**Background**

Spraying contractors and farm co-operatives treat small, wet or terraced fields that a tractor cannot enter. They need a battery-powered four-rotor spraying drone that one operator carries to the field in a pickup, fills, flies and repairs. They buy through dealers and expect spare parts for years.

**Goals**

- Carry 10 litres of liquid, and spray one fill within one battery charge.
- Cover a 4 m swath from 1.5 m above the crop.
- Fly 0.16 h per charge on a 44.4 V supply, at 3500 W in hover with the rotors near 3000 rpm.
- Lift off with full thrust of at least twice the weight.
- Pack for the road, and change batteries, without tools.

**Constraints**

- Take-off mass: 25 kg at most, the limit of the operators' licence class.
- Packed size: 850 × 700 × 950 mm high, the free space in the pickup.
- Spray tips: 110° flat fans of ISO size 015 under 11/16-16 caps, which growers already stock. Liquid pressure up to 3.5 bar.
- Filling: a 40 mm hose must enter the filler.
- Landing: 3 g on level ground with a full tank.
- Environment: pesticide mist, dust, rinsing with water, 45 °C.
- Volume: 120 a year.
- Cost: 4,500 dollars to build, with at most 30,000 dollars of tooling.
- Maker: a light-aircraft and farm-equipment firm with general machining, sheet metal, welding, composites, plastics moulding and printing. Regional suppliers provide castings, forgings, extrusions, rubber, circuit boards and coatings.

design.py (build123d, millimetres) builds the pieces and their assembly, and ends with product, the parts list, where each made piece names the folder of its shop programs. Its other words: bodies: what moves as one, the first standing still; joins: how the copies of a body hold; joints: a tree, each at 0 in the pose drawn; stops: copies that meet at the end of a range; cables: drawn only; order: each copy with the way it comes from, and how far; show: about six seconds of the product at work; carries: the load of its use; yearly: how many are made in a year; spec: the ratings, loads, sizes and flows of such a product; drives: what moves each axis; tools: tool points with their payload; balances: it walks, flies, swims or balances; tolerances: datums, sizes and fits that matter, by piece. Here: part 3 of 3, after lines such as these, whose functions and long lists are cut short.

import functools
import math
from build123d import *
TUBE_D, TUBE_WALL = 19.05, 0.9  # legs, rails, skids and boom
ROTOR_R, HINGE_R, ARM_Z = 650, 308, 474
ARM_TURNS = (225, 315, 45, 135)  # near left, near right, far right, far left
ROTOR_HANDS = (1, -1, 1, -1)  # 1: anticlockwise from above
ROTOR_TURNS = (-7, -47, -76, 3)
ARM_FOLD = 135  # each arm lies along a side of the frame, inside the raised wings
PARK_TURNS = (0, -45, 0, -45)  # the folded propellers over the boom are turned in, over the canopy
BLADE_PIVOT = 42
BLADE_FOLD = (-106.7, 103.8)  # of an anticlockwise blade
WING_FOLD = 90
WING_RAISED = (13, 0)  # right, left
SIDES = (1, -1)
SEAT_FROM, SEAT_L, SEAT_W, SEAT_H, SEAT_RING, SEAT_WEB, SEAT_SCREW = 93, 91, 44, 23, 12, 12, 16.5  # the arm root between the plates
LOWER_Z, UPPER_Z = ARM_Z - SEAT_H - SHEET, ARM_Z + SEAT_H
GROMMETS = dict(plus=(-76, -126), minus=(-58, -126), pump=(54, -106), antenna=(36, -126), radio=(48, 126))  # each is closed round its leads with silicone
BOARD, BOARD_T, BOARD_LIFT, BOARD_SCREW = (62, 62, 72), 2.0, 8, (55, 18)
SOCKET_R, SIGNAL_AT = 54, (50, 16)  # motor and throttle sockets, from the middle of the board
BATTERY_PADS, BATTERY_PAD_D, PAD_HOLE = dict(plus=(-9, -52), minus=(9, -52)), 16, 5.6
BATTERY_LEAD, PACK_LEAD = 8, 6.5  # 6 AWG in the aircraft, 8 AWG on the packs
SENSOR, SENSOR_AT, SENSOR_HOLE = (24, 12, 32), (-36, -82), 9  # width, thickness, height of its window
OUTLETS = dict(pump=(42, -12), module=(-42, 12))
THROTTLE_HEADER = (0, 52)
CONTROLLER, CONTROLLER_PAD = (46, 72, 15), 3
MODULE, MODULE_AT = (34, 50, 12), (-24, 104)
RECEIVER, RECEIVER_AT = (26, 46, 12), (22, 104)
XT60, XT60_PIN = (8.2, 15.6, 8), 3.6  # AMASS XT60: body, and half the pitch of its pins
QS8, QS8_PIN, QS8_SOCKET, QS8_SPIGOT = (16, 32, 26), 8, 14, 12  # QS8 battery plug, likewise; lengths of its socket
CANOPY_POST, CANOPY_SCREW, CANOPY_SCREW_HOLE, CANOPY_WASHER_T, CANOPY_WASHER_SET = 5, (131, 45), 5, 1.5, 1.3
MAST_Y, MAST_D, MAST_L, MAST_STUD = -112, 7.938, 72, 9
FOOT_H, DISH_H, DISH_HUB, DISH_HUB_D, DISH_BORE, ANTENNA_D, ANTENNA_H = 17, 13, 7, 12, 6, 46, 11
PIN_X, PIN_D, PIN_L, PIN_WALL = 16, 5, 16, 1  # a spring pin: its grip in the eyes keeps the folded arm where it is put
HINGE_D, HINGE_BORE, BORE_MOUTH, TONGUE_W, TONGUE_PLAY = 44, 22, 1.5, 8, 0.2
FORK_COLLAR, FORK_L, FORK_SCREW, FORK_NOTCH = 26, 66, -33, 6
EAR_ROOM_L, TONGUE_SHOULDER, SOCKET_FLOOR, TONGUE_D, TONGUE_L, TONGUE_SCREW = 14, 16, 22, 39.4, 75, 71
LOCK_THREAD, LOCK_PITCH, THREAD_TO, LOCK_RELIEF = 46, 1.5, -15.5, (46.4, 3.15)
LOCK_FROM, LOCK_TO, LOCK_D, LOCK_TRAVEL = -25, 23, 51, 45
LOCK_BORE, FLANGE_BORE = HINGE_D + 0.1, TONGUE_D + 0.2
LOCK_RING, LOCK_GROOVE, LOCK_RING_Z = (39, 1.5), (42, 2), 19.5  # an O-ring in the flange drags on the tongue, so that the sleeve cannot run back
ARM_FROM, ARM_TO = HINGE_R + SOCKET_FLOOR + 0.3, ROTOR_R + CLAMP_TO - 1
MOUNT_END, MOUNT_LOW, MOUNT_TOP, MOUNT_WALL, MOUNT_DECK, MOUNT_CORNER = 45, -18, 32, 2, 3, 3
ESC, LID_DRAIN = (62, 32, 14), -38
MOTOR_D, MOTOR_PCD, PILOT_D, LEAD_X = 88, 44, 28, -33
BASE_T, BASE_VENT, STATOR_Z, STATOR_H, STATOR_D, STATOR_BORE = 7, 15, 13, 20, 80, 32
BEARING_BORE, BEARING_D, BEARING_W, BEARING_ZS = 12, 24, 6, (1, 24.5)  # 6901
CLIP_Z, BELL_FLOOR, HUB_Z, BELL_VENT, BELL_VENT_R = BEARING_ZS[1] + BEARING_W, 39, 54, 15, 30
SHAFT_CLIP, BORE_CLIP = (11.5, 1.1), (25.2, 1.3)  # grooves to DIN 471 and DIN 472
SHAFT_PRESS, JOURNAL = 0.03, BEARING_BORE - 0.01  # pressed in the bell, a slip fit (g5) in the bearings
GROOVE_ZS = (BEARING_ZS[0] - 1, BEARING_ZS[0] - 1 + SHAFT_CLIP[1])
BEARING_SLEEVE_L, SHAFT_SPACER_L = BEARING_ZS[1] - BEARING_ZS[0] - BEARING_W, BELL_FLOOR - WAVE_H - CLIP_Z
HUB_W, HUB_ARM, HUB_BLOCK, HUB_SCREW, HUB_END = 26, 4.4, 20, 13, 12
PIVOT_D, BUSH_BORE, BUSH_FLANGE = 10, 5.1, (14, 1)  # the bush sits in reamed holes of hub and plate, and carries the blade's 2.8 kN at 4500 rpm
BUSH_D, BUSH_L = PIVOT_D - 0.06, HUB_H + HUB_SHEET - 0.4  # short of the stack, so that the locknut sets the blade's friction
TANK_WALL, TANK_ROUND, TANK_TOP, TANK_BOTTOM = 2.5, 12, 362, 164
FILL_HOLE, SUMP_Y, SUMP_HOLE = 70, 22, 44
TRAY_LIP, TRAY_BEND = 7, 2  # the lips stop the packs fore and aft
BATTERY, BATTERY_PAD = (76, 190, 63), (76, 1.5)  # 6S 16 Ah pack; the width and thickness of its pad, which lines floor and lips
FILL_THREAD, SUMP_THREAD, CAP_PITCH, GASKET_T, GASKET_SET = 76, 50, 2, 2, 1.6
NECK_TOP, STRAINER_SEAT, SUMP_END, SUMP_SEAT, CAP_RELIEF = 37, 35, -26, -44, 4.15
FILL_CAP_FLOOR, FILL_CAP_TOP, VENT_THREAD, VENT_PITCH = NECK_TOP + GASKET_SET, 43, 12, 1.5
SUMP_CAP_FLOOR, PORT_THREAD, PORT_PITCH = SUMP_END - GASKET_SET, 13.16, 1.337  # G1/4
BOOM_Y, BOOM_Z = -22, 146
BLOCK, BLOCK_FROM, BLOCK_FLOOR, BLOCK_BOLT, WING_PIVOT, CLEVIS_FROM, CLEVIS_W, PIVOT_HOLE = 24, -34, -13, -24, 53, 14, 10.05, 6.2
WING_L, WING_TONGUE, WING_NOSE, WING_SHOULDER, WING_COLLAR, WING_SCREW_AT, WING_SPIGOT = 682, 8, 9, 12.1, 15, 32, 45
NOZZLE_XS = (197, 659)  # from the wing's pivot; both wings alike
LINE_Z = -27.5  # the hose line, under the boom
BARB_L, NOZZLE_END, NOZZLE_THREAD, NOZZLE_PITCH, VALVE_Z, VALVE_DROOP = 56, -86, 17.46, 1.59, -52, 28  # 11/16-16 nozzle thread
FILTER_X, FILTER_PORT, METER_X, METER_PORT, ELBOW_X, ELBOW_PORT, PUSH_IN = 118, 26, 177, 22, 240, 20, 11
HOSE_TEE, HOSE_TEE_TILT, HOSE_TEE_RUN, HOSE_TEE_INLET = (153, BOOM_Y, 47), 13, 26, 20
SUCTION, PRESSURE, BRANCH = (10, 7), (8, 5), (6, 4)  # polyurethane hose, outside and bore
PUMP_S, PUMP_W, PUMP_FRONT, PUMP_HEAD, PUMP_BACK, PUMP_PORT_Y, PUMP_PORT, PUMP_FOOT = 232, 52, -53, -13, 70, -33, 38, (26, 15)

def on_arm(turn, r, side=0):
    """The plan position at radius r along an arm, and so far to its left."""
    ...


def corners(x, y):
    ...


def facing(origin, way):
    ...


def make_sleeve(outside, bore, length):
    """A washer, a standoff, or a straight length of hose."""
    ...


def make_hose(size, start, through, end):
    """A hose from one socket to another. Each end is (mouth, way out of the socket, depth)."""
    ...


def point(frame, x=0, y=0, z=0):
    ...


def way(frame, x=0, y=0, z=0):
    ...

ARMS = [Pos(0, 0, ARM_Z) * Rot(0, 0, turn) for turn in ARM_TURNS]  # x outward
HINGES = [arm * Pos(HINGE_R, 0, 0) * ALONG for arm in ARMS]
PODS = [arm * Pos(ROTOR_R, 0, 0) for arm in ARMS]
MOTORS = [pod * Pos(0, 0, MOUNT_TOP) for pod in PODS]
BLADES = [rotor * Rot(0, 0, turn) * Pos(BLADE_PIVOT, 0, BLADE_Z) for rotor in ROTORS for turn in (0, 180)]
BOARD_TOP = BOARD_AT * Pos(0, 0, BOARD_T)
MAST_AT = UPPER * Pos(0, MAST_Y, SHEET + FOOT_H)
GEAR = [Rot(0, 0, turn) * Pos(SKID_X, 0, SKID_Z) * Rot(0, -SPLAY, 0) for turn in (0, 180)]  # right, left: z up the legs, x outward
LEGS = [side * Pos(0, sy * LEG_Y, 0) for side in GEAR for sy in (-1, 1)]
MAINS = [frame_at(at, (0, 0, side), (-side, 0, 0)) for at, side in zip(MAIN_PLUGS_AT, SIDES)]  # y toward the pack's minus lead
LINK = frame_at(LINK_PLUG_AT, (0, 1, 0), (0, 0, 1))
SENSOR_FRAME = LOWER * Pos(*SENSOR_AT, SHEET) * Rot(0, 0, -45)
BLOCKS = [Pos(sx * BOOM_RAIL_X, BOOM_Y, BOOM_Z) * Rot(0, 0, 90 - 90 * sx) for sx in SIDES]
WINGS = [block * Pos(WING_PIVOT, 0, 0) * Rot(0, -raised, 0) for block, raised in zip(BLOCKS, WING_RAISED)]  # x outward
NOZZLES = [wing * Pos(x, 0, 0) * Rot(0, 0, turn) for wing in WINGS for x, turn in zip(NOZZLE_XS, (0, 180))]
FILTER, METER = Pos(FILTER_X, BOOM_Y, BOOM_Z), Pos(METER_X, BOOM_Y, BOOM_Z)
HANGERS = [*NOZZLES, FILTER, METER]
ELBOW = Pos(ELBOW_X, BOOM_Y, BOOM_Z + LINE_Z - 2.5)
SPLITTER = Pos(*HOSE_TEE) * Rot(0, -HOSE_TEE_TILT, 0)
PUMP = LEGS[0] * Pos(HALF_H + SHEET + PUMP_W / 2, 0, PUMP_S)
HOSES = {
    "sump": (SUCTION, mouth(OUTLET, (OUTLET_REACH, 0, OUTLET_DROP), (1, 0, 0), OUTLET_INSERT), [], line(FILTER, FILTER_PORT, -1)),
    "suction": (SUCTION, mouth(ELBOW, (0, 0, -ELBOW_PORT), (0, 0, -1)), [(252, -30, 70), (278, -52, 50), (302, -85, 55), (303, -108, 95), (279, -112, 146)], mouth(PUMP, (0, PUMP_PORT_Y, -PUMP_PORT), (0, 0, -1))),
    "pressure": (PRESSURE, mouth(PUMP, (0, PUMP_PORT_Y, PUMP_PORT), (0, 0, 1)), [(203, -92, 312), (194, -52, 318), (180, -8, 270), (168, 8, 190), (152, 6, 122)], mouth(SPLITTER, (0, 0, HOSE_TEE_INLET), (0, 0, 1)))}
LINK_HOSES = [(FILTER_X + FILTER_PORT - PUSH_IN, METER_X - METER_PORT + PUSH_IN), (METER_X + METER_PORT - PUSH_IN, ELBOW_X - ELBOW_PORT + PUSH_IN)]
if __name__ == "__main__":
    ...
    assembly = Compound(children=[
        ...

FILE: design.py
        facing((LINK_HOSES[1][0], BOOM_Y, ELBOW.position.Z), (1, 0, 0)) * make_sleeve(*SUCTION, LINK_HOSES[1][1] - LINK_HOSES[1][0]),  # Meter hose-1
        Location() * make_hose(*HOSES["suction"]),  # Suction hose-1
        Location() * make_hose(*HOSES["pressure"]),  # Pressure hose-1
    ])


# ================================================================ the product
def copies(name, each=1, k=0):
    """The names of the k-th set of so many copies."""
    return [f"{name}-{each * k + n + 1}" for n in range(each)]


def one(name, k=0):
    return f"{name}-{k + 1}"


def made(folder, material, finish):
    return {"folder": folder, "material": material, "finish": finish}


def bought(name, finish=None, material=None, grams=None, **more):
    return {key: value for key, value in dict(bought=name, finish=finish, material=material, grams=grams, **more).items() if value is not None}


def thread(male, d, pitch, start, end):
    return {"male": male, "d": d, "pitch": pitch, "from": start, "to": end}


def axial(male, d, pitch, z0, z1):
    return [thread(male, d, pitch, (0, 0, z0), (0, 0, z1))]


AL, AL_HARD, AL_SHEET, BLACK, BLACK_PLASTIC = "aluminium 6061-T6", "aluminium 7075-T6", "aluminium 5052-H32", "black anodised", "black plastic"
CARBON = "carbon fibre"
screw = lambda d, length, lock=", thread lock": bought(f"ISO7380 M{d}x{length} A2{lock}", "stainless steel")
bolt = lambda d, length: screw(d, length, "")  # it has a locknut
nut = lambda d: bought(f"ISO10511 M{d}", "stainless steel")
hose = lambda size, length: bought(f"polyurethane hose {size[0]} x {size[1]}, cut to {length} mm", "#e6e4c8 plastic", "TPU", flexible=True, tube=size[0])
MOTOR = "frameless brushless outrunner motor 8120, 100 KV, 24 slots, 28 poles, 44.4 V, 2.5 N m"
PUMP_UNIT = "diaphragm pump with brushless motor and controller, 48 V 60 W, 3.5 bar, 5 l/min, IP67"
NOZZLE = "sprayer nozzle body with diaphragm anti-drip valve, 11/16-16, push-in 6 mm"
BATTERY_PLUG = "QS8-S anti-spark connector, 8 mm contacts, 110 A lasting, 300 A peak"
PIECES = {
    **{name: made(name.lower().replace(" ", "_"), CARBON, BLACK_PLASTIC) for name in ("Lower plate", "Upper plate", "Root stub", "Arm tube")},
    **{name: made(name.lower().replace(" ", "_"), AL, BLACK) for name in (
        "Arm root", "Clamp cap", "Arm ferrule", "Motor mount", "Controller lid", "Motor base", "Motor bell",
        "Hinge tongue", "Leg socket", "Leg", "Tank rail", "Boom rail", "Tank bearer", "Tank tab", "Centre boom", "Boom block", "Wing root", "Wing tube", "Pump plate", "Tube clamp", "Antenna dish", "Propeller hub")},
    "Mast foot": {**made("mast_foot", AL, BLACK), "threads": axial(False, 6, 1, 0, FOOT_H)},
    "Mast": {**made("mast", AL_HARD, BLACK), "threads": axial(True, 6, 1, -MAST_STUD, -2)},
    "Hub plate": made("hub_plate", AL_HARD, BLACK),
    "Skid": made("skid", AL_HARD, BLACK),
    "Battery tray": made("battery_tray", AL_SHEET, BLACK),
    "Hinge fork": {**made("hinge_fork", AL, BLACK), "threads": axial(True, LOCK_THREAD, LOCK_PITCH, -FORK_COLLAR, THREAD_TO)},
    "Lock sleeve": {**made("lock_sleeve", AL, BLACK), "threads": axial(False, LOCK_THREAD, LOCK_PITCH, LOCK_FROM, THREAD_TO)},
    "Heading collar": made("heading_collar", AL, "#e08a1e anodised"),
    "Motor shaft": made("motor_shaft", "stainless steel 420", "stainless steel"),
    "Bearing sleeve": made("bearing_sleeve", AL, "aluminium"),
    "Shaft spacer": made("shaft_spacer", "stainless steel 303", "stainless steel"),
    "Blade bush": made("blade_bush", "stainless steel 303", "stainless steel"),
    "Propeller blade CCW": made("blade_ccw", "PA6-GF30", BLACK_PLASTIC),
    "Propeller blade CW": made("blade_cw", "PA6-GF30", BLACK_PLASTIC),
    "Tee half": made("tee_half", "PA6-GF30", BLACK_PLASTIC),
    "Boom hanger": made("boom_hanger", "PA12", BLACK_PLASTIC),
    "Canopy": made("canopy", "ASA", "#c4d8ea plastic"),
    "Canopy seal": made("canopy_seal", "foam", "black rubber"),
    "Bay wall": made("bay_wall", "foam", "black rubber"),
    "Skid pad": made("skid_pad", "foam", "black rubber"),
    "Tank": made("tank", "HDPE", "#dfe4d4 plastic"),
    "Filler neck": {**made("filler_neck", "HDPE", "#dfe4d4 plastic"), "threads": axial(True, FILL_THREAD, CAP_PITCH, 22, NECK_TOP)},
    "Sump neck": {**made("sump_neck", "HDPE", "#dfe4d4 plastic"), "threads": axial(True, SUMP_THREAD, CAP_PITCH, SUMP_END, -12)},
    "Filler cap": {**made("filler_cap", "PP", BLACK_PLASTIC), "threads": axial(False, FILL_THREAD, CAP_PITCH, 20, FILL_CAP_FLOOR - CAP_RELIEF)},
    "Sump cap": {**made("sump_cap", "PP", BLACK_PLASTIC), "threads": axial(False, SUMP_THREAD, CAP_PITCH, SUMP_CAP_FLOOR + CAP_RELIEF, -11)},
    "Filler gasket": made("filler_gasket", "rubber EPDM", "black rubber"),
    "Sump gasket": made("sump_gasket", "rubber EPDM", "black rubber"),
    "Distribution board": made("distribution_board", "FR4", BLACK_PLASTIC),

    **dict.fromkeys(("Board screw", "Mount cross screw"), screw(3, 8)), **dict.fromkeys(("Stub cross screw", "Tongue screw"), screw(3, 4)),
    **dict.fromkeys(("Leg bolt", "Block bolt", "Pump bolt"), bolt(3, 30)),
    **dict.fromkeys(("Lower root screw", "Upper root screw", "Socket screw", "Pump screw", "Tray screw"), screw(4, 8)), "Canopy screw": screw(4, 8, ", nylon patch"),
    **dict.fromkeys(("Leg nut", "Tee nut", "Block nut", "Wing nut", "Hanger nut", "Clamp nut"), nut(3)),
    "Fork screw": screw(3, 5), "Lid screw": screw(3, 10), "Mount screw": screw(3, 30), "Tee bolt": bolt(3, 16), "Hanger bolt": bolt(3, 20), "Wing bolt": bolt(3, 25), "Bearer bolt": bought("ISO4762 M3x40 A2", "stainless steel"),
    "Motor screw": screw(4, 10), "Hub screw": screw(4, 30), "Blade bolt": bolt(5, 30), "Mast screw": screw(6, 8),
    "Dish set screw": bought("ISO4026 M3x3 A2, nylon patch", "stainless steel"),
    "Blade nut": nut(5), "Blade washer": bought("NYLON M10"), "Lock O-ring": bought("ORING 39x1.5"),
    "Nut washer": bought("thick washer DIN 7349 M5, 15 x 2, stainless", "stainless steel", "stainless steel 304", 2.4),
    "Hinge pin": bought(f"slotted spring pin ISO 8752 {PIN_D} x {PIN_L}, heavy duty, stainless", "stainless steel", "stainless spring steel 301", 1.5),
    "Wave washer": bought("wave spring washer 12 x 18 x 0.2, for 12 mm shaft, 25 N", "bright steel", "spring steel", 0.216, flexible=True),
    "Friction washer": bought("fibre friction washer 16 x 6.4 x 1", "#4a3028 plastic", "phenolic laminate", 0.25),
    "Board standoff": bought(f"STANDOFF M3x{BOARD_LIFT}"), "Canopy standoff": bought(f"STANDOFF M4x{CANOPY_POST}"),
    "Bearing outer ring": bought("BEARING 6901"), "Bearing inner ring": bought("BEARING 6901"),
    "Shaft circlip": bought("shaft circlip DIN 471 12 x 1, groove 11.5 x 1.1", "blackened spring steel", "spring steel", 0.5, flexible=True),
    "Bore circlip": bought("bore circlip DIN 472 24 x 1.2, groove 25.2 x 1.3", "blackened spring steel", "spring steel", 1.4, flexible=True),
    "Wing screw": bought("wing screw M6 x 20, DIN 316, stainless, with nylon locking patch", "blackened steel", "stainless steel 304", 15, threads=axial(True, 6, 1, -20, 0)),
    "Grommet": bought("rubber grommet for a 12 mm hole, 12 x 8, 2 mm panel", "black rubber", "rubber", 0.95, flexible=True),
    "Lead sleeve": bought("silicone sleeve 10 x 8, cut to 14 mm", "black rubber", "silicone", 0.5),
    "Cable tie": bought("black cable tie 2.5 x 100, drawn tight", BLACK_PLASTIC, "PA6", 0.2, flexible=True),
    "Sealing washer": bought("rubber sealing washer M4, 9 x 4.2 x 1.5", "black rubber", "rubber EPDM", 0.1),
    "Tube plug": bought("tube end plug, ribbed, for tube dia. 19", BLACK_PLASTIC, "polyethylene", 1.5, flexible=True),
    "Battery pad": bought("self-adhesive anti-slip pad 76 x 205 x 1.5", "black rubber", "silicone", 26),
    "Motor stator": bought(MOTOR, "steel", "laminated silicon steel", 205),
    "Motor winding": bought(MOTOR, "copper", "copper, varnished", 105),
    "Motor rotor ring": bought(MOTOR, "#2c3036 paint", "steel ring with neodymium magnets", 135),
    "Speed controller": bought("brushless speed controller 6S to 14S, 80 A, potted", "aluminium", "aluminium and potting", 62),
    "Flight controller": bought("flight controller with gyros, accelerometers and barometer, 5 V 3 W", "#30343a paint", "aluminium case", 80),
    "Damping pad": bought("self-adhesive damping foam pad 42 x 68 x 3", "grey rubber", "foam", 2),
    "Power module": bought("power module, 11 to 58 V in, 5 V 3 A out", BLACK_PLASTIC, "ABS", 32),
    "Radio receiver": bought("radio receiver 2.4 GHz, 12 channels, two lead antennas, 5 V", BLACK_PLASTIC, "ABS", 15),
    "Satellite antenna": bought("satellite receiver with compass, 46 mm, 5 V", BLACK_PLASTIC, "ASA", 24),
    "Motor socket": bought("XT60 board socket, 60 A", "yellow plastic", "PA6", 3.5),
    "Motor plug": bought("XT60 cable plug, 60 A", "yellow plastic", "PA6", 3.5),
    "Current sensor": bought("Hall current sensor 300 A, 9 mm window, 5 V, potted", BLACK_PLASTIC, "PBT", 24),
    "Main plug": bought(BATTERY_PLUG + ", cable plug", "#f08030 plastic", "PA6", 24),
    "Pack socket": bought(BATTERY_PLUG + ", cable socket", BLACK_PLASTIC, "PA6", 18),  # each pack is sold with its own
    "Series plug": bought(BATTERY_PLUG + ", cable plug", "#e6c832 plastic", "PA6", 24),
    "Loop key": bought(BATTERY_PLUG + ", bridged socket", BLACK_PLASTIC, "PA6", 20),  # it joins the two packs in series, and is the isolator
    "Battery": bought("lithium polymer battery 6S 22.2 V 16 Ah 15C, with protection that cuts off a short and carries 220 A, thermistor and balance socket", "#26282c plastic", "lithium polymer cells", 2000),
    "Battery strap": bought("hook-and-loop battery strap 25 x 500", "black fabric", "fabric", 9, flexible=True),
    "Pump body": bought(PUMP_UNIT, "#30343a plastic", "PA6-GF30", 300, threads=[thread(False, 4, 0.7, (-PUMP_W / 2, y, z), (6.8 - PUMP_W / 2, y, z)) for y, z in corners(*PUMP_FOOT)]),
    "Pump rotor": bought(PUMP_UNIT, "steel", "steel", 88),
    "Line filter": bought("line filter with bowl, 80 mesh, push-in 10 mm", "#302a2a plastic", "PP", 26),
    "Flow meter": bought("turbine flow meter 0.2 to 6 l/min, 5 V, push-in 10 mm", BLACK_PLASTIC, "acetal (POM)", 14),
    "Hose elbow": bought("push-in union elbow, 10 mm", BLACK_PLASTIC, "PBT", 8),
    "Hose tee": bought("push-in reducing tee, 8 mm to 2 x 6 mm", BLACK_PLASTIC, "PBT", 9),
    "Outlet elbow": bought("push-in elbow G1/4 with O-ring, 10 mm tube, 10 bar", BLACK_PLASTIC, "PBT", 14, threads=axial(True, PORT_THREAD, PORT_PITCH, 0, -7)),
    "Breather vent": bought("breather vent M12 x 1.5 with O-ring", BLACK_PLASTIC, "PA6", 2, threads=axial(True, VENT_THREAD, VENT_PITCH, 0, -6)),
    "Filler strainer": bought("tank filler strainer basket 66 x 48, 50 mesh", BLACK_PLASTIC, "PP", 10),
    "Nozzle tee body": bought(NOZZLE + ", tee", BLACK_PLASTIC, "PP", 32, threads=axial(True, NOZZLE_THREAD, NOZZLE_PITCH, NOZZLE_END, NOZZLE_END + 13)),
    "Nozzle end body": bought(NOZZLE + ", elbow", BLACK_PLASTIC, "PP", 30, threads=axial(True, NOZZLE_THREAD, NOZZLE_PITCH, NOZZLE_END, NOZZLE_END + 13)),
    "Nozzle strainer": bought("nozzle strainer, 50 mesh", "blue plastic", "PP", 1),
    "Fan tip": bought("flat fan spray tip 110-015", "#1c3a2c plastic", "acetal (POM)", 2),
    "Nozzle cap": bought("nozzle cap 11/16-16", "#2a8a5c plastic", "PP", 5, threads=axial(False, NOZZLE_THREAD, NOZZLE_PITCH, -4, 12.5)),
    "Sump hose": hose(SUCTION, 110), "Filter hose": hose(SUCTION, 33), "Meter hose": hose(SUCTION, 43), "Suction hose": hose(SUCTION, 315), "Pressure hose": hose(PRESSURE, 385),
}

X, Y, Z = Vector(1, 0, 0), Vector(0, 1, 0), Vector(0, 0, 1)
ARM_NAMES, WING_NAMES = ("near left", "near right", "far right", "far left"), ("right", "left")
bodies, joins, joints, stops, drives, cables = {"frame": ["Lower plate-1"]}, [], [], [], [], []


def blade_copy(k):
    hand = ROTOR_HANDS[k // 2]
    return one("Propeller blade " + ("CCW" if hand > 0 else "CW"), 2 * ROTOR_HANDS[:k // 2].count(hand) + k % 2)

def parked(k):
    """For folding, both blades point back along the arm, or from there inward."""
    return {f"{ARM_NAMES[k]} rotor": (ARM_TURNS[k] + 90 + PARK_TURNS[k] - ROTOR_TURNS[k]) % 360, f"{ARM_NAMES[k]} blade 1": 90, f"{ARM_NAMES[k]} blade 2": -90}


def before_fold(k):
    """An arm whose propeller is turned in folds after the next arm."""
    ahead = (k + 1) % 4
    first = {**before_fold(ahead), f"{ARM_NAMES[ahead]} fold": ARM_FOLD} if PARK_TURNS[k] else parked(ahead)
    return {**first, **parked(k), f"{ARM_NAMES[k]} lock": UNLOCKED}


UNLOCKED = 360 * LOCK_TRAVEL / LOCK_PITCH
for k, name in enumerate(ARM_NAMES):
    out = way(ARMS[k], 1)
    bodies[f"{name} lock"] = [one("Lock sleeve", k), one("Lock O-ring", k)]
    bodies[f"{name} arm"] = [*[one(piece, k) for piece in ("Hinge tongue", "Arm tube", "Arm ferrule", "Motor mount", "Mount cross screw", "Controller lid", "Speed controller", "Motor base", "Motor stator", "Motor winding", "Bearing sleeve", "Bore circlip", "Lead sleeve")],
                             *copies("Clamp cap", 2, k), *copies("Tongue screw", 2, k), *copies("Mount screw", 4, k), *copies("Lid screw", 4, k), *copies("Motor screw", 4, k), *copies("Bearing outer ring", 2, k)]
    bodies[f"{name} rotor"] = [*[one(piece, k) for piece in ("Motor bell", "Motor rotor ring", "Motor shaft", "Shaft spacer", "Wave washer", "Shaft circlip", "Propeller hub", "Hub plate")],
                               *[copy for piece in ("Bearing inner ring", "Hub screw", "Blade bush", "Blade bolt", "Nut washer", "Blade nut") for copy in copies(piece, 2, k)], *copies("Blade washer", 4, k)]
    joins += [[one(a, k), one(b, k), how] for a, b, how in (
        ("Root stub", "Arm root", "glue"), ("Lead sleeve", "Motor mount", "glue"), ("Hinge fork", "Root stub", "glue"), ("Hinge pin", "Hinge fork", "press"), ("Arm tube", "Hinge tongue", "glue"), ("Arm ferrule", "Arm tube", "glue"), ("Speed controller", "Controller lid", "glue"),
        ("Motor stator", "Motor base", "glue"), ("Motor rotor ring", "Motor bell", "glue"), ("Motor shaft", "Motor bell", "press"), ("Bore circlip", "Motor base", "snap"), ("Shaft circlip", "Motor shaft", "snap"))]
    joins.append([one("Motor plug", k), one("Motor socket", k), "press"])  # plugged: its sprung pins grip
    joins += [[one("Motor socket", k), "Distribution board-1", "solder"], [one("Board standoff", k), "Lower plate-1", "glue"], [one("Canopy standoff", k), "Upper plate-1", "glue"],
              *[[race, one("Motor base", k), "press"] for race in copies("Bearing outer ring", 2, k)],
              *[[cap, one("Arm ferrule", k), "clamp"] for cap in copies("Clamp cap", 2, k)]]
    joints += [
        {"name": f"{name} fold", "type": "hinge", "on": "frame", "moves": f"{name} arm", "at": point(HINGES[k], PIN_X), "axis": Z, "range": [0, ARM_FOLD], "holds_by": [one("Hinge pin", k), one("Hinge tongue", k)],
         "after": before_fold(k)},
        # Six turns take the sleeve off the fork's thread; it is then slid back, and stays on the tongue while the arm folds
        {"name": f"{name} lock", "type": "screw", "on": "frame", "moves": f"{name} lock", "at": HINGES[k].position, "axis": out, "pitch": LOCK_PITCH, "range": [0, UNLOCKED], "comes_out": True,
         "holds_by": [one("Lock O-ring", k), one("Hinge tongue", k)]},
        {"name": f"{name} rotor", "type": "hinge", "on": f"{name} arm", "moves": f"{name} rotor", "at": MOTORS[k].position, "axis": Z}]
    stops += [{"joint": f"{name} fold", "at": at, "between": [one("Hinge tongue", k), one("Hinge fork", k)]} for at in (0, ARM_FOLD)]
    drives.append({"joint": f"{name} rotor", "by": [one("Motor stator", k), one("Motor rotor ring", k)], "rated": 2.5, "peak": 5, "speed": 4500 * 6})
    for n in (2 * k, 2 * k + 1):
        blade, reach = f"{name} blade {n % 2 + 1}", sorted(ROTOR_HANDS[k] * end for end in BLADE_FOLD)
        bodies[blade] = [blade_copy(n)]
        joints.append({"name": blade, "type": "hinge", "on": f"{name} rotor", "moves": blade, "at": BLADES[n].position, "axis": Z, "range": reach, "holds_by": [one("Blade washer", 2 * n), blade_copy(n)]})
        stops += [{"joint": blade, "at": at, "between": [blade_copy(n), one("Propeller hub", k)]} for at in reach]

NOZZLE_BODIES = [one(kind, k) for k in range(2) for kind in ("Nozzle tee body", "Nozzle end body")]
for k, name in enumerate(WING_NAMES):
    bodies[f"{name} wing"] = [*[one(piece, k) for piece in ("Wing root", "Wing tube", "Wing bolt", "Wing nut", "Nozzle tee body", "Nozzle end body")], one("Tube plug", 4 + k),
                              *[copy for piece in ("Friction washer", "Boom hanger", "Hanger bolt", "Hanger nut", "Nozzle strainer", "Fan tip", "Nozzle cap") for copy in copies(piece, 2, k)]]
    reach = [-WING_RAISED[k], WING_FOLD - WING_RAISED[k]]
    joints.append({"name": f"{name} boom fold", "type": "hinge", "on": "frame", "moves": f"{name} wing", "at": WINGS[k].position, "axis": way(WINGS[k], 0, -1), "range": reach, "holds_by": [one("Boom block", k), one("Friction washer", 2 * k)]})
    stops += [{"joint": f"{name} boom fold", "at": at, "between": [one("Wing root", k), one("Boom block", k)]} for at in reach]
    joins += [[washer, one("Wing root", k), "glue"] for washer in copies("Friction washer", 2, k)]
    joins += [[one("Wing root", k), one("Wing tube", k), "glue"], [one("Tube plug", 4 + k), one("Wing tube", k), "press"], *[[hanger, one("Wing tube", k), "clamp"] for hanger in copies("Boom hanger", 2, k)],
              *[[end, one("Skid", k), "press"] for end in copies("Skid pad", 2, k) + copies("Tube plug", 2, k)], [one("Boom hanger", 4 + k), "Centre boom-1", "clamp"]]
bodies["pump shaft"] = ["Pump rotor-1"]
joints.append({"name": "pump", "type": "hinge", "on": "frame", "moves": "pump shaft", "at": PUMP.position, "axis": Y})
drives.append({"joint": "pump", "by": ["Pump body-1", "Pump rotor-1"], "rated": 0.15, "peak": 0.3, "speed": 3000 * 6})
HOSE_RUN = ["Outlet elbow-1", "Sump hose-1", "Line filter-1", "Filter hose-1", "Flow meter-1", "Meter hose-1", "Hose elbow-1", "Suction hose-1", "Pump body-1", "Pressure hose-1", "Hose tee-1"]
joins += [*[[a, b, "press"] for a, b in zip(HOSE_RUN, HOSE_RUN[1:])],  # each hose is pushed into a collet with an O-ring
          *[[socket, plug, "press"] for socket, plug in (*zip(copies("Pack socket", 2), copies("Main plug", 2)), ("Loop key-1", "Series plug-1"))],  # plugged: their sprung pins grip
          *[[piece, "Lower plate-1", "glue"] for piece in (*copies("Bay wall", 4), "Current sensor-1")],
          *[[grommet, "Lower plate-1", "snap"] for grommet in copies("Grommet", 5)], ["Grommet-6", "Canopy-1", "snap"],
          ["Filler neck-1", "Tank-1", "weld"], ["Sump neck-1", "Tank-1", "weld"],  # spin welded
          ["Damping pad-1", "Distribution board-1", "glue"], ["Flight controller-1", "Damping pad-1", "glue"], ["Power module-1", "Lower plate-1", "glue"], ["Radio receiver-1", "Lower plate-1", "glue"],
          ["Heading collar-1", "Root stub-1", "glue"], ["Canopy seal-1", "Upper plate-1", "glue"], ["Satellite antenna-1", "Antenna dish-1", "glue"], *[[pad, "Battery tray-1", "glue"] for pad in copies("Battery pad", 2)],
          *[[strap, held, "tie"] for strap in copies("Battery strap", 2) for held in ("Battery-1", "Battery-2")]]  # closed by hook and loop


def cable(d, finish, *stations):
    """Stations are (body, point) or (body, point, direction); a missing direction follows the neighbours."""
    spots = [Vector(s[1]) for s in stations]
    ways = [Vector(s[2]) if len(s) > 2 else (spots[min(n + 1, len(spots) - 1)] - p).normalized() + (p - spots[max(n - 1, 0)]).normalized() if 0 < n < len(spots) - 1
            else spots[min(n + 1, len(spots) - 1)] - spots[max(n - 1, 0)] for n, (s, p) in enumerate(zip(stations, spots))]
    cables.append({"d": d, "finish": finish, "through": [[s[0], p, w.normalized()] for s, p, w in zip(stations, spots, ways)]})


def fixed(*stations):
    """Stations on the frame: each a point, or a point and a direction."""
    return [("frame", *s) if isinstance(s, tuple) and len(s) == 2 else ("frame", s) for s in stations]


# Rails
#   44.4 V, 80 A in hover with a full tank, 220 A for seconds at full thrust: two 6S packs, each with its own socket in a main plug (110 A lasting, 300 A peak).
#   The aircraft's 6 AWG harness joins them in series through the loop key (the isolator), and runs through the current sensor to the varnished distribution board.
#   Only the packs' own protection and the controllers' limits guard this rail: an aircraft has no fuse before its motors.
#   5 V, 3 A: the power module, fed from the board's fused XT30 outlet, to the flight controller, which feeds receiver, antenna, current sensor and flow meter.
# Loads
#   Motors, 20 A each in hover, 55 A at 4500 rpm on full packs.
#   Each has three 14 AWG phase leads from the 80 A controller in its mount, whose 12 AWG pair runs through arm and hinge to an XT60 on the board.
#   Throttles: flight controller, header and tracks of the board, one lead through each arm.
#   Pump, 1.4 A: the board's second fused XT30, with a pulse lead from the flight controller.
#   Current sensor (it counts the charge used), flow meter, satellite antenna, receiver: one lead each to the flight controller. The radio's disarm command stops the motors.
RED, DARK, PALE = "#c8283c rubber", "black rubber", "#dcdcc8 plastic"
BOARD_Z = BOARD_TOP.position.Z
CONTROLLER_Z = BOARD_Z + CONTROLLER_PAD + CONTROLLER[2] / 2
SLACK_WAVE = 10
for k, name in enumerate(ARM_NAMES):
    arm, out, limb = ARMS[k], way(ARMS[k], 1), f"{name} arm"
    plug_top, esc_end, esc_z = BOARD_Z + 3 * XT60[2] - ARM_Z, ROTOR_R + 4 - ESC[0] / 2, MOUNT_LOW + ESC[2] - 4
    for d, finish, side, rise in ((4, RED, XT60_PIN, 1), (4, DARK, -XT60_PIN, 1), (2, "grey rubber", 0, -4)):
        start = ([(point(arm, SOCKET_R, side, plug_top), Z), (point(arm, SOCKET_R + 12.5, side, plug_top + 12.5), out), point(arm, SEAT_FROM - 1, side, 13)] if side else
                 [(point(arm, *SIGNAL_AT, BOARD_Z + 7 - ARM_Z), Z), (point(arm, SIGNAL_AT[0] + 10, SIGNAL_AT[1] - 2, 4), out), point(arm, SEAT_FROM - 1, 4, -2)])
        slack = lambda rs, first: [(point(arm, r, side, rise + first * (-1) ** n * SLACK_WAVE), out) for n, r in enumerate(rs)]  # the fold draws on these waves
        cable(d, finish, *fixed(*start, *slack(range(138, 230, 44), -1), (point(arm, HINGE_R - 36, side, rise), out)), (limb, point(arm, HINGE_R + 30, side, rise), out),
              *[(limb, *station) for station in slack(range(374, 560, 44), 1)], (limb, point(arm, ARM_TO - 15, side, rise), out), (limb, point(arm, ARM_TO + 4, side, rise - 4)), (limb, point(arm, esc_end, side, esc_z), out - Z * 0.6))
    # A stiff braided sleeve carries the three leads over the hinge, and pushes them back into the bores as the arm unfolds
    cable(13, "black fabric", *fixed((point(arm, HINGE_R - 36), out)), (limb, point(arm, HINGE_R + 30), out))
    for x, y in (on_arm(120 * n, 2.05) for n in range(3)):
        cable(3.5, DARK, (limb, point(PODS[k], LEAD_X + 10 + x, y, MOUNT_LOW + ESC[2]), Z), (limb, point(PODS[k], LEAD_X + x, y, MOUNT_TOP - 8), Z), (limb, point(MOTORS[k], LEAD_X + x, y, STATOR_Z - 3.5), Z))


def riser(name, dx=0, dy=0):
    """Two stations, below and above a grommet of the lower plate."""
    x, y = GROMMETS[name]
    return (Vector(x + dx, y + dy, LOWER_Z - 4), Z), (Vector(x + dx, y + dy, LOWER_Z + 8), Z)


def pole(plug, toward, end):
    """A lead's solder cup in the plug (1) or the socket (-1) of a pair, on one side of it."""
    return point(plug, z=(QS8[2] if end > 0 else -QS8_SOCKET) - 2 * end) + toward * QS8_PIN, way(plug, z=end)


def into(station):
    return station[0], -station[1]


SENSOR_Z = SENSOR_FRAME.position.Z + SENSOR[2]
# The minus lead is taped along the series lead and rises beside the plus lead, so that their fields cancel at the compass
for name, finish, start, in_bay in (("plus", RED, [pole(MAINS[0], -Y, 1), (-70, -139, 397), (-82, -131, 420)], [(-58, -106), SENSOR_AT]),
                                    ("minus", DARK, [pole(MAINS[1], Y, 1), (86, -160, 410), (52, -196, 395), (-34, -176, 378), (-70, -150, 406)], [(-42, -110), (-23, -94)])):
    cable(BATTERY_LEAD, finish, *fixed(*start, *riser(name), *[(Vector(x, y, SENSOR_Z), X + Y) for x, y in in_bay], (Vector(*BATTERY_PADS[name], BOARD_Z), -Z)))
cable(BATTERY_LEAD, DARK, *fixed(pole(MAINS[0], Y, 1), (-100, -124, 388), (-132, -146, 378), (-114, -166, 364), into(pole(LINK, -X, 1))))
cable(BATTERY_LEAD, DARK, *fixed(pole(MAINS[1], -Y, 1), (79, -166, 402), (50, -190, 388), (-38, -168, 369), into(pole(LINK, X, 1))))
for plug, side in zip(MAINS, SIDES):  # the packs' own leads
    for finish, toward, x in ((RED, -Y, 46), (DARK, Y, 30)):
        start = pole(plug, toward, -1)
        cable(PACK_LEAD, finish, *fixed(start, (Vector(start[0].X + side * x, -BATTERY[1] / 2, start[0].Z), Y)))
cable(2.4, DARK, *fixed((point(SENSOR_FRAME, 6, SENSOR[1] / 2, 16), way(SENSOR_FRAME, 0, 1)), (-20, -58, CONTROLLER_Z), (Vector(-11, -32, CONTROLLER_Z), Y)))
for d, finish, dx, end in ((3.6, RED, -1.5, [(40, -92, 470), (26, -70, 472), (26, -44, 490), (34, -21, 490), (Vector(*OUTLETS["pump"], BOARD_Z + 12), -Z)]), (2.4, DARK, 1.9, [(42, -96, 466), (20, -72, 468), (Vector(12, -32, CONTROLLER_Z), Y)])):
    cable(d, finish, *fixed((point(PUMP, -8, PUMP_BACK, 8 + 3 * dx), Y), (208, 14, 276 + 3 * dx), (186, -6, 322 + 3 * dx), (170, -34, 388 + 3 * dx), (158, -86, 402 + 3 * dx), (128, -108, 408 + 3 * dx), (78, -107, 418 + 3 * dx), *riser("pump", dx), *end))
cable(2, DARK, *fixed((point(METER, 0, 9, LINE_Z - 2.5), Y), (180, 4, 140), (186, 6, 200), (175, -20, 280), (174, -24, 378), (156, -88, 392), (126, -106, 399), (72, -104, 412), *riser("pump", 0.6, 2.6), (42, -94, 463), (16, -74, 464), (Vector(6, -32, CONTROLLER_Z), Y)))
cable(5, DARK, *fixed((point(MAST_AT, 0, -20, MAST_L + DISH_H), -Z), (1, -126, 566), (2, -138, 530), (9, -157, 506), (20, -162, 480), (34, -163, 447), (36, -144, 428), *riser("antenna"), (22, -108, 475), (-2, -92, 468), (0, -62, 468), (Vector(0, -32, CONTROLLER_Z), Y)))
cable(3.6, RED, *fixed((Vector(*OUTLETS["module"], BOARD_Z + 12), Z), (-42, 26, 488), (-32, 60, 484), (Vector(MODULE_AT[0], MODULE_AT[1] - MODULE[1] / 2, LOWER_Z + 9), Y - Z)))
cable(3, DARK, *fixed((Vector(MODULE_AT[0] + 10, MODULE_AT[1] - MODULE[1] / 2, LOWER_Z + 9), -Y), (-13, 62, 468), (Vector(-11, 32, CONTROLLER_Z), -Y)))
cable(3, DARK, *fixed((Vector(RECEIVER_AT[0] - 6, RECEIVER_AT[1] - RECEIVER[1] / 2, LOWER_Z + 9), -Y), (14, 62, 468), (Vector(11, 32, CONTROLLER_Z), -Y)))
cable(4, "grey rubber", *fixed((Vector(0, 32, CONTROLLER_Z + 1), Y), (0, 44, 475), (Vector(*THROTTLE_HEADER, BOARD_Z + 7), -Z)))
for side in SIDES:  # the receiver's antennas
    cable(1.4, DARK, *fixed((Vector(RECEIVER_AT[0] + RECEIVER[0] / 2, RECEIVER_AT[1] + 16 + 2 * side, LOWER_Z + 10), X), (43, 124 + side, 464 + side), *[into(station) for station in riser("radio", 1.5 * side)[::-1]], (GROMMETS["radio"][0] + 28 * side, 130, 412)))

barb = lambda n, side: (f"{WING_NAMES[n // 2]} wing", point(NOZZLES[n], side * (BARB_L - PUSH_IN), 0, LINE_Z))
for k, (name, side) in enumerate(zip(WING_NAMES, SIDES)):
    wing, out, tee_way = f"{name} wing", way(WINGS[k], 1), way(SPLITTER, side)
    sag = [(232, 14, 79), (298, 56, 112), (354, 24, 137)] if side > 0 else [(40, -68, 30), (-50, -76, 37), (-155, -4, 70), (-232, 14, 90), (-322, -22, 104)]  # with slack for the fold
    loop = [(386, 0, -46), (496, 0, -40)] if side > 0 else [(331, 6, -22), (386, 22, 14), (441, 6, 54), (496, -20, 26), (546, -14, -20)]
    cable(BRANCH[0], PALE, *fixed((point(SPLITTER, side * (HOSE_TEE_RUN - PUSH_IN)), tee_way), (point(SPLITTER, side * (HOSE_TEE_RUN + 4)), tee_way), *sag), (wing, barb(2 * k, -1)[1] - out * 18, out), (*barb(2 * k, -1), out))
    cable(BRANCH[0], PALE, (*barb(2 * k, 1), out), (wing, barb(2 * k, 1)[1] + out * 18, out), *[(wing, point(WINGS[k], *at)) for at in loop], (wing, barb(2 * k + 1, 1)[1] - out * 18, out), (*barb(2 * k + 1, 1), out))
cable(5, "#3a3e44 rubber", *fixed(point(LEGS[0], 8, 8, 297), (280, -52, 262), (360, -38, 228)), ("right wing", point(WINGS[0], NOZZLE_XS[0] - 16, 0, TUBE_D / 2 + 2)))  # the stay: elastic shock cord, knotted round leg and wing
cable(1.5, "#c8c8c8 fabric", *fixed(point(LEGS[3], 9, 5, 340), (-222, -52, 312), (-340, -38, 240)), ("left wing", point(WINGS[1], NOZZLE_XS[0] - 16, 0, TUBE_D / 2 + 0.5)))  # the left wing's stay is a thin cord


def put(names, comes_from=None, travel=40):
    names = [names] if isinstance(names, str) else list(names)
    return {"put": names} if comes_from is None else {"put": names, "from": comes_from, "travel": travel}


def group(name, steps, comes_from=None, travel=40):
    return [{"group": name, "steps": steps}, put("@" + name, comes_from, travel)]


def laid(names, how):
    return [{"put": [name], "in_place": how} for name in names]


def motor_steps(k):
    bearing = lambda n: put([one("Bearing outer ring", n), one("Bearing inner ring", n)], Z, 45)
    return [put(one("Motor base", k)), bearing(2 * k), put(one("Bearing sleeve", k), Z), bearing(2 * k + 1), put(one("Bore circlip", k), Z, 10), put([one("Motor stator", k), one("Motor winding", k)], Z),
            *group(f"bell {k + 1}", [put(one("Motor bell", k)), put(one("Motor shaft", k), Z, 65), put(one("Motor rotor ring", k), -Z, 45), put(one("Wave washer", k), -Z, 50), put(one("Shaft spacer", k), -Z, 50)], Z, 50), put(one("Shaft circlip", k), -Z, 10)]


def arm_steps(k):
    out, pair = way(ARMS[k], 1), lambda name: [put(one(name, 2 * k), Z, 15), put(one(name, 2 * k + 1), -Z, 15)]
    pod = [put(one("Motor mount", k)), put(one("Lead sleeve", k), Z, 10), *group(f"motor {k + 1}", motor_steps(k), Z, 15), put(copies("Motor screw", 4, k), -Z, 70),
           *group(f"lid {k + 1}", [put(one("Controller lid", k)), put(one("Speed controller", k), Z, 10)], -Z, 25), put(copies("Lid screw", 4, k), -Z, 20)]
    return [put(one("Hinge tongue", k)), put(one("Hinge fork", k), -out, 20), put(one("Hinge pin", k), Z),
            *group(f"sleeve {k + 1}", [put(one("Lock sleeve", k)), put(one("Lock O-ring", k), out, 10)], out, 105), put(one("Arm tube", k), out, 60), *pair("Tongue screw"),
            put(one("Arm ferrule", k), out, 75), put(one("Root stub", k), -out, 70), *pair("Fork screw"), *([put("Heading collar-1", -out, 140)] if k == 0 else []),
            put(one("Arm root", k), -out, 100), put(one("Stub cross screw", k), way(ARMS[k], 0, 1), 15),
            *group(f"pod {k + 1}", pod, Z, 50), put(copies("Clamp cap", 2, k), -Z, 30), put(copies("Mount screw", 4, k) + [one("Mount cross screw", k)], -Z)]


def propeller_steps(k):
    washers = copies("Blade washer", 4, k)
    return [put(one("Propeller hub", k)), put(washers[::2], Z, 15), put([blade_copy(2 * k), blade_copy(2 * k + 1)], Z, 20), put(washers[1::2], Z, 15),
            put(one("Hub plate", k), Z, 15), put(copies("Blade bush", 2, k), Z, 25), put(copies("Blade bolt", 2, k), Z, 35), put(copies("Nut washer", 2, k), -Z, 15), put(copies("Blade nut", 2, k), -Z, 15)]


def gear_steps(k):
    out, up, ahead, halves = way(GEAR[k], 1), way(GEAR[k], 0, 0, 1), way(GEAR[k], 0, 1), copies("Tee half", 12, k)
    inner, ends = halves[1::2], lambda name, travel: [put(one(name, 2 * k), -ahead, travel), put(one(name, 2 * k + 1), ahead, travel)]
    return [put(one("Skid", k)), put(inner[::3], -out, 20), put(copies("Leg", 2, k), out, 25), put(inner[1::3] + inner[2::3], -out, 20),
            *group(f"boom rail {k + 1}", [put(one("Boom rail", k)), put(one("Boom block", k), -Y, 60), put(one("Block bolt", 2 * k), -Z), put(one("Block nut", 2 * k), Z, 15)], out, 60),
            put(one("Tank rail", k), out, 70),
            put(halves[::2], out, 20), put(copies("Tee bolt", 12, k), out, 25), put(copies("Tee nut", 12, k), -out, 12), *ends("Skid pad", 180), *ends("Tube plug", 20),
            put(copies("Leg socket", 2, k), up), put(copies("Leg bolt", 2, k), out), put(copies("Leg nut", 2, k), -out, 12)]


def hung(n, fitting):
    side = way(HANGERS[n], 0, 1)
    return [put(one("Hanger bolt", n), -side, 25), put(fitting, side, 15), put(one("Hanger nut", n), side, 12)]


def wing_steps(k):
    out, up = way(WINGS[k], 1), way(WINGS[k], 0, 0, 1)
    return [put(one("Wing tube", k)), put(one("Wing root", k), -out), put(one("Wing bolt", k), up, 30), put(one("Wing nut", k), -up, 12), put(one("Boom hanger", 2 * k), out, 520), put(one("Boom hanger", 2 * k + 1), out, 60),
            *[put(one("Friction washer", 2 * k + n), way(WINGS[k], 0, side), 10) for n, side in enumerate(SIDES)], put(one("Tube plug", 4 + k), out, 20),
            *hung(2 * k, NOZZLE_BODIES[2 * k]), *hung(2 * k + 1, NOZZLE_BODIES[2 * k + 1]), *[put(copies(piece, 2, k), -up, 30) for piece in ("Nozzle strainer", "Fan tip", "Nozzle cap")]]


LEG_OUT, CLAMP_HALVES = way(GEAR[0], 1), copies("Tube clamp", 8)
order = [
    *group("right gear", gear_steps(0)),
    put(CLAMP_HALVES[4::2], LEG_OUT, 15), put(CLAMP_HALVES[5::2], -LEG_OUT, 15),
    *group("pump", [put("Pump plate-1"), put(["Pump body-1", "Pump rotor-1"], LEG_OUT, 15), put(copies("Pump screw", 4), -LEG_OUT, 15)], LEG_OUT, 20),
    put(copies("Pump bolt", 4), LEG_OUT), put(copies("Clamp nut", 4, 2), -LEG_OUT, 12),
    *group("centre boom", [put("Centre boom-1"), put("Boom hanger-5", X, 115), put("Boom hanger-6", X, 55), put(["Hanger bolt-5", "Hanger bolt-6"], -Y, 25)], -X),
    *group("left gear", gear_steps(1), -X), put(["Block bolt-2", "Block bolt-4"], -Z), put(["Block nut-2", "Block nut-4"], Z, 12),
    *group("filter line", [put("Line filter-1"), *[put(name, X, 15) for name in HOSE_RUN[3:7]]], Y, 30), put(["Hanger nut-5", "Hanger nut-6"], Y, 12),
    *group("tank", [put("Tank-1"), put("Filler neck-1", Z, 50), put("Sump neck-1", -Z, 15),
                    *group("sump cap", [put("Sump cap-1"), put("Sump gasket-1", Z, 25), put("Outlet elbow-1", -Z, 15)], -Z, 25)], Y, 450),
    *[{"put": copies("Tank tab", 2, k), "path": [-Z * 10, X * side * 70]} for k, side in enumerate(SIDES)],
    put(CLAMP_HALVES[:4], Z, 15), put(copies("Tank bearer", 2), Z, 10), put(copies("Bearer bolt", 8), Z, 45),
    *[{"put": copies("Clamp nut", 4, k), "path": [-Z * 10, X * side * 70]} for k, side in enumerate(SIDES)],
    put("Filler strainer-1", Z, 55), *group("filler cap", [put("Filler cap-1"), put("Filler gasket-1", -Z, 25), put("Breather vent-1", Z, 12)], Z, 25),
    put("Battery tray-1", Z, 10), put(copies("Tray screw", 4), Z, 20), put(copies("Battery pad", 2), Z, 10),
    *laid(["Sump hose-1", "Suction hose-1", "Pressure hose-1"], "threaded"),  # they are bent into place and pushed in at both ends
    put("Hose tee-1", way(SPLITTER, 0, 0, -1), 15),
    *group("deck", [put("Lower plate-1"), put(copies("Board standoff", 4), -Z, 12), put(copies("Grommet", 5), -Z, 10),
                    *group("board", [put("Distribution board-1"), put(copies("Motor socket", 4), Z, 10), put("Damping pad-1", Z, 10), put("Flight controller-1", Z, 10)], Z, 15),
                    put(copies("Board screw", 4), Z, 15), put(["Power module-1", "Radio receiver-1", "Current sensor-1"], Z, 15),
                    *[step for k in range(4) for step in (*group(f"arm {k + 1}", arm_steps(k), Z, 60), put(copies("Lower root screw", 4, k), -Z, 15))]], Z),
    put(copies("Socket screw", 8), Z, 60), put(copies("Bay wall", 4), Z, 55),
    put(copies("Motor plug", 4), Z, 20), *laid(copies("Cable tie", 2), "tied"),
    *group("upper deck", [put("Upper plate-1"), put(copies("Canopy standoff", 4), -Z, 10), put("Mast foot-1", Z, 10), put("Mast screw-1", -Z, 15), put("Canopy seal-1", Z, 10)], Z, 20),
    put(copies("Upper root screw", 16), Z, 15), put("Mast-1", Z, 15),  # with thread lock: the canopy lifts off over it
    *group("canopy", [put("Canopy-1"), put("Grommet-6", Z, 10)], Z, 160), put(copies("Sealing washer", 4), Z, 10), put(copies("Canopy screw", 4), Z, 15),
    *group("antenna", [put("Antenna dish-1"), put("Satellite antenna-1", Z, 10)], Z, 20), put("Dish set screw-1", Y, 10),
    *[step for k in range(2) for step in (*group(f"wing {k + 1}", wing_steps(k), way(WINGS[k], 1)), put(one("Wing screw", k), way(BLOCKS[k], 0, 1), 30))],
    *[step for k in range(4) for step in group(f"propeller {k + 1}", propeller_steps(k), Z, 20)], put(copies("Hub screw", 8), Z, 30),
    {"put": copies("Battery", 2), "path": [Z * (TRAY_LIP - BATTERY_PAD[1] + 0.5), Y * 260]}, *laid(copies("Battery strap", 2), "wound"),
    put([*copies("Main plug", 2), "Series plug-1"], -Y, 20), *[put(one("Pack socket", k), X * side, 15) for k, side in enumerate(SIDES)], put("Loop key-1", -Z, 15)]


def spun(turns):
    return {**{f"{name} rotor": parked(k)[f"{name} rotor"] + ROTOR_HANDS[k] * 360 * turns for k, name in enumerate(ARM_NAMES)}, "pump": 360 * turns}


def held(datums, *features):
    return {"general": "ISO 2768-mK", "datums": datums, "features": list(features)}


def face(at, place):
    return {"at": at, "place": place}


def pivots(z, position):
    return [{"at": (side * BLADE_PIVOT, 0, z), "d": PIVOT_D, "size": "H8", "position": position} for side in SIDES]


TOLERANCES = {
    # The motor: its bearings' outer rings are light presses, the inner rings slip on; the lengths keep the wave washer at its working height.
    "Motor base": held([(20, 0, 0), (0, 0, STATOR_Z)], {"at": (0, 0, STATOR_Z), "d": BEARING_D, "size": [-0.015, 0.006], "ra": 0.8}),
    "Motor shaft": held([(7, 0, HUB_Z), (JOURNAL / 2, 0, STATOR_Z)], {"at": (JOURNAL / 2, 0, STATOR_Z), "size": [-0.004, 0.004], "ra": 0.4},
                        {"at": ((BEARING_BORE + SHAFT_PRESS) / 2, 0, HUB_Z - 5), "size": "h5"}, face(((JOURNAL + SHAFT_CLIP[0]) / 4, 0, GROOVE_ZS[0]), 0.05)),
    "Motor bell": held([(0, HUB_SCREW, HUB_Z), (0, 0, HUB_Z - 5)], {"at": (0, 0, HUB_Z - 5), "d": BEARING_BORE, "size": "H6"}, face((0, 8, BELL_FLOOR), 0.05)),
    "Shaft spacer": held([(7, 0, 0), (0, 0, 4)], face((7, 0, SHAFT_SPACER_L), 0.05)),
    "Bearing sleeve": held([(11, 0, 0), (0, 0, 4)], face((11, 0, BEARING_SLEEVE_L), 0.05)),
    # The blades' pivots.
    "Propeller hub": held([(0, 10, 0), (0, 0, 5)], *pivots(HUB_ARM / 2, 0.04)),
    "Hub plate": held([(0, 0, 0), (BLADE_PIVOT, 0, 1)], *pivots(1, 0.06)),
    "Blade bush": held([(6, 0, 0), (BUSH_D / 2, 0, -8)], {"at": (BUSH_D / 2, 0, -8), "size": "h8"}),
    # The arm's hinge and lock; the pin's hole is reamed through both halves with their butt faces clamped.
    "Hinge fork": held([(-16, 0, 0), (-HINGE_D / 2, 0, -6)], {"at": (-HINGE_D / 2, 0, -6), "size": "h8"}, *[face((PIN_X, side * (TONGUE_W + TONGUE_PLAY) / 2, -6), 0.04) for side in SIDES]),
    "Hinge tongue": held([(-16, 0, 0), (-HINGE_D / 2, 0, 6)], {"at": (-HINGE_D / 2, 0, 6), "size": "h8"}, {"at": (TONGUE_D / 2, 0, 40), "size": "h8"}, *[face((PIN_X, side * TONGUE_W / 2, 6), 0.04) for side in SIDES]),
    "Lock sleeve": held([(21, 0, TONGUE_SHOULDER), (0, 0, 0)], {"at": (0, 0, 0), "d": LOCK_BORE, "size": "H9"}, {"at": (0, 0, LOCK_TO - 1.5), "d": FLANGE_BORE, "size": "H9"}, {"at": (0, 0, LOCK_RING_Z), "d": LOCK_GROOVE[0], "size": "H9"}),
    # The wing's hinge: its thin cheek springs by more than these.
    "Boom block": held([(-20, -BLOCK / 2, 0), (0, 6, 0)], *[face((WING_PIVOT - 6, side * CLEVIS_W / 2, 0), 0.05) for side in SIDES]),
    "Wing root": held([(0, WING_TONGUE / 2, 6), (0, 0, 0)], face((0, -WING_TONGUE / 2, 6), 0.05)),
    "together": [["Hinge fork", "Hinge tongue"]]}

product = {
    "name": "Agricultural spraying quadcopter drone, 10 litres",
    "yearly": 120,
    "pieces": PIECES, "bodies": bodies, "joins": joins, "joints": joints, "stops": stops, "drives": drives, "cables": cables, "order": order,
    "balances": True,
    "tools": [{"on": "Tank-1", "at": (0, 0, TANK_BOTTOM + 10), "payload_kg": 10}],
    "carries": [{"on": ["Tank-1"], "newtons": 98}],
    "tolerances": TOLERANCES,
    "show": [
        {"move": {"right boom fold": -WING_RAISED[0]}, "seconds": 0.4},
        {"move": spun(6), "seconds": 3.2, "steady": True},
        {"move": {**{joint: value for k in range(4) for joint, value in parked(k).items() if "blade" in joint}, **{f"{name} lock": UNLOCKED for name in ARM_NAMES}}, "seconds": 0.8},
        {"move": {f"{name} fold": ARM_FOLD for name in ARM_NAMES}, "seconds": 1.1},
        {"move": {f"{name} boom fold": WING_FOLD - raised for name, raised in zip(WING_NAMES, WING_RAISED)}, "seconds": 0.8}],
    "spec": {
        "grams": 15000,
        "volts": 44.4, "watts": 3500, "run_hours": 0.16, "rpm": 3000, "use": "vehicle, outdoor",
        "loads": [{"on": one("Propeller hub", k), "newtons": 140, "way": Z} for k in range(4)],  # full thrust
        "flows": [{"of": "water", "bar": 0, "in": (0, SUMP_Y, TANK_BOTTOM - 10), "out": point(PUMP, 0, PUMP_PORT_Y, -20), "bore": 5},
                  {"of": "water", "bar": 3.5, "in": point(PUMP, 0, PUMP_PORT_Y, 20), "out": SPLITTER.position, "bore": 4}]},
}
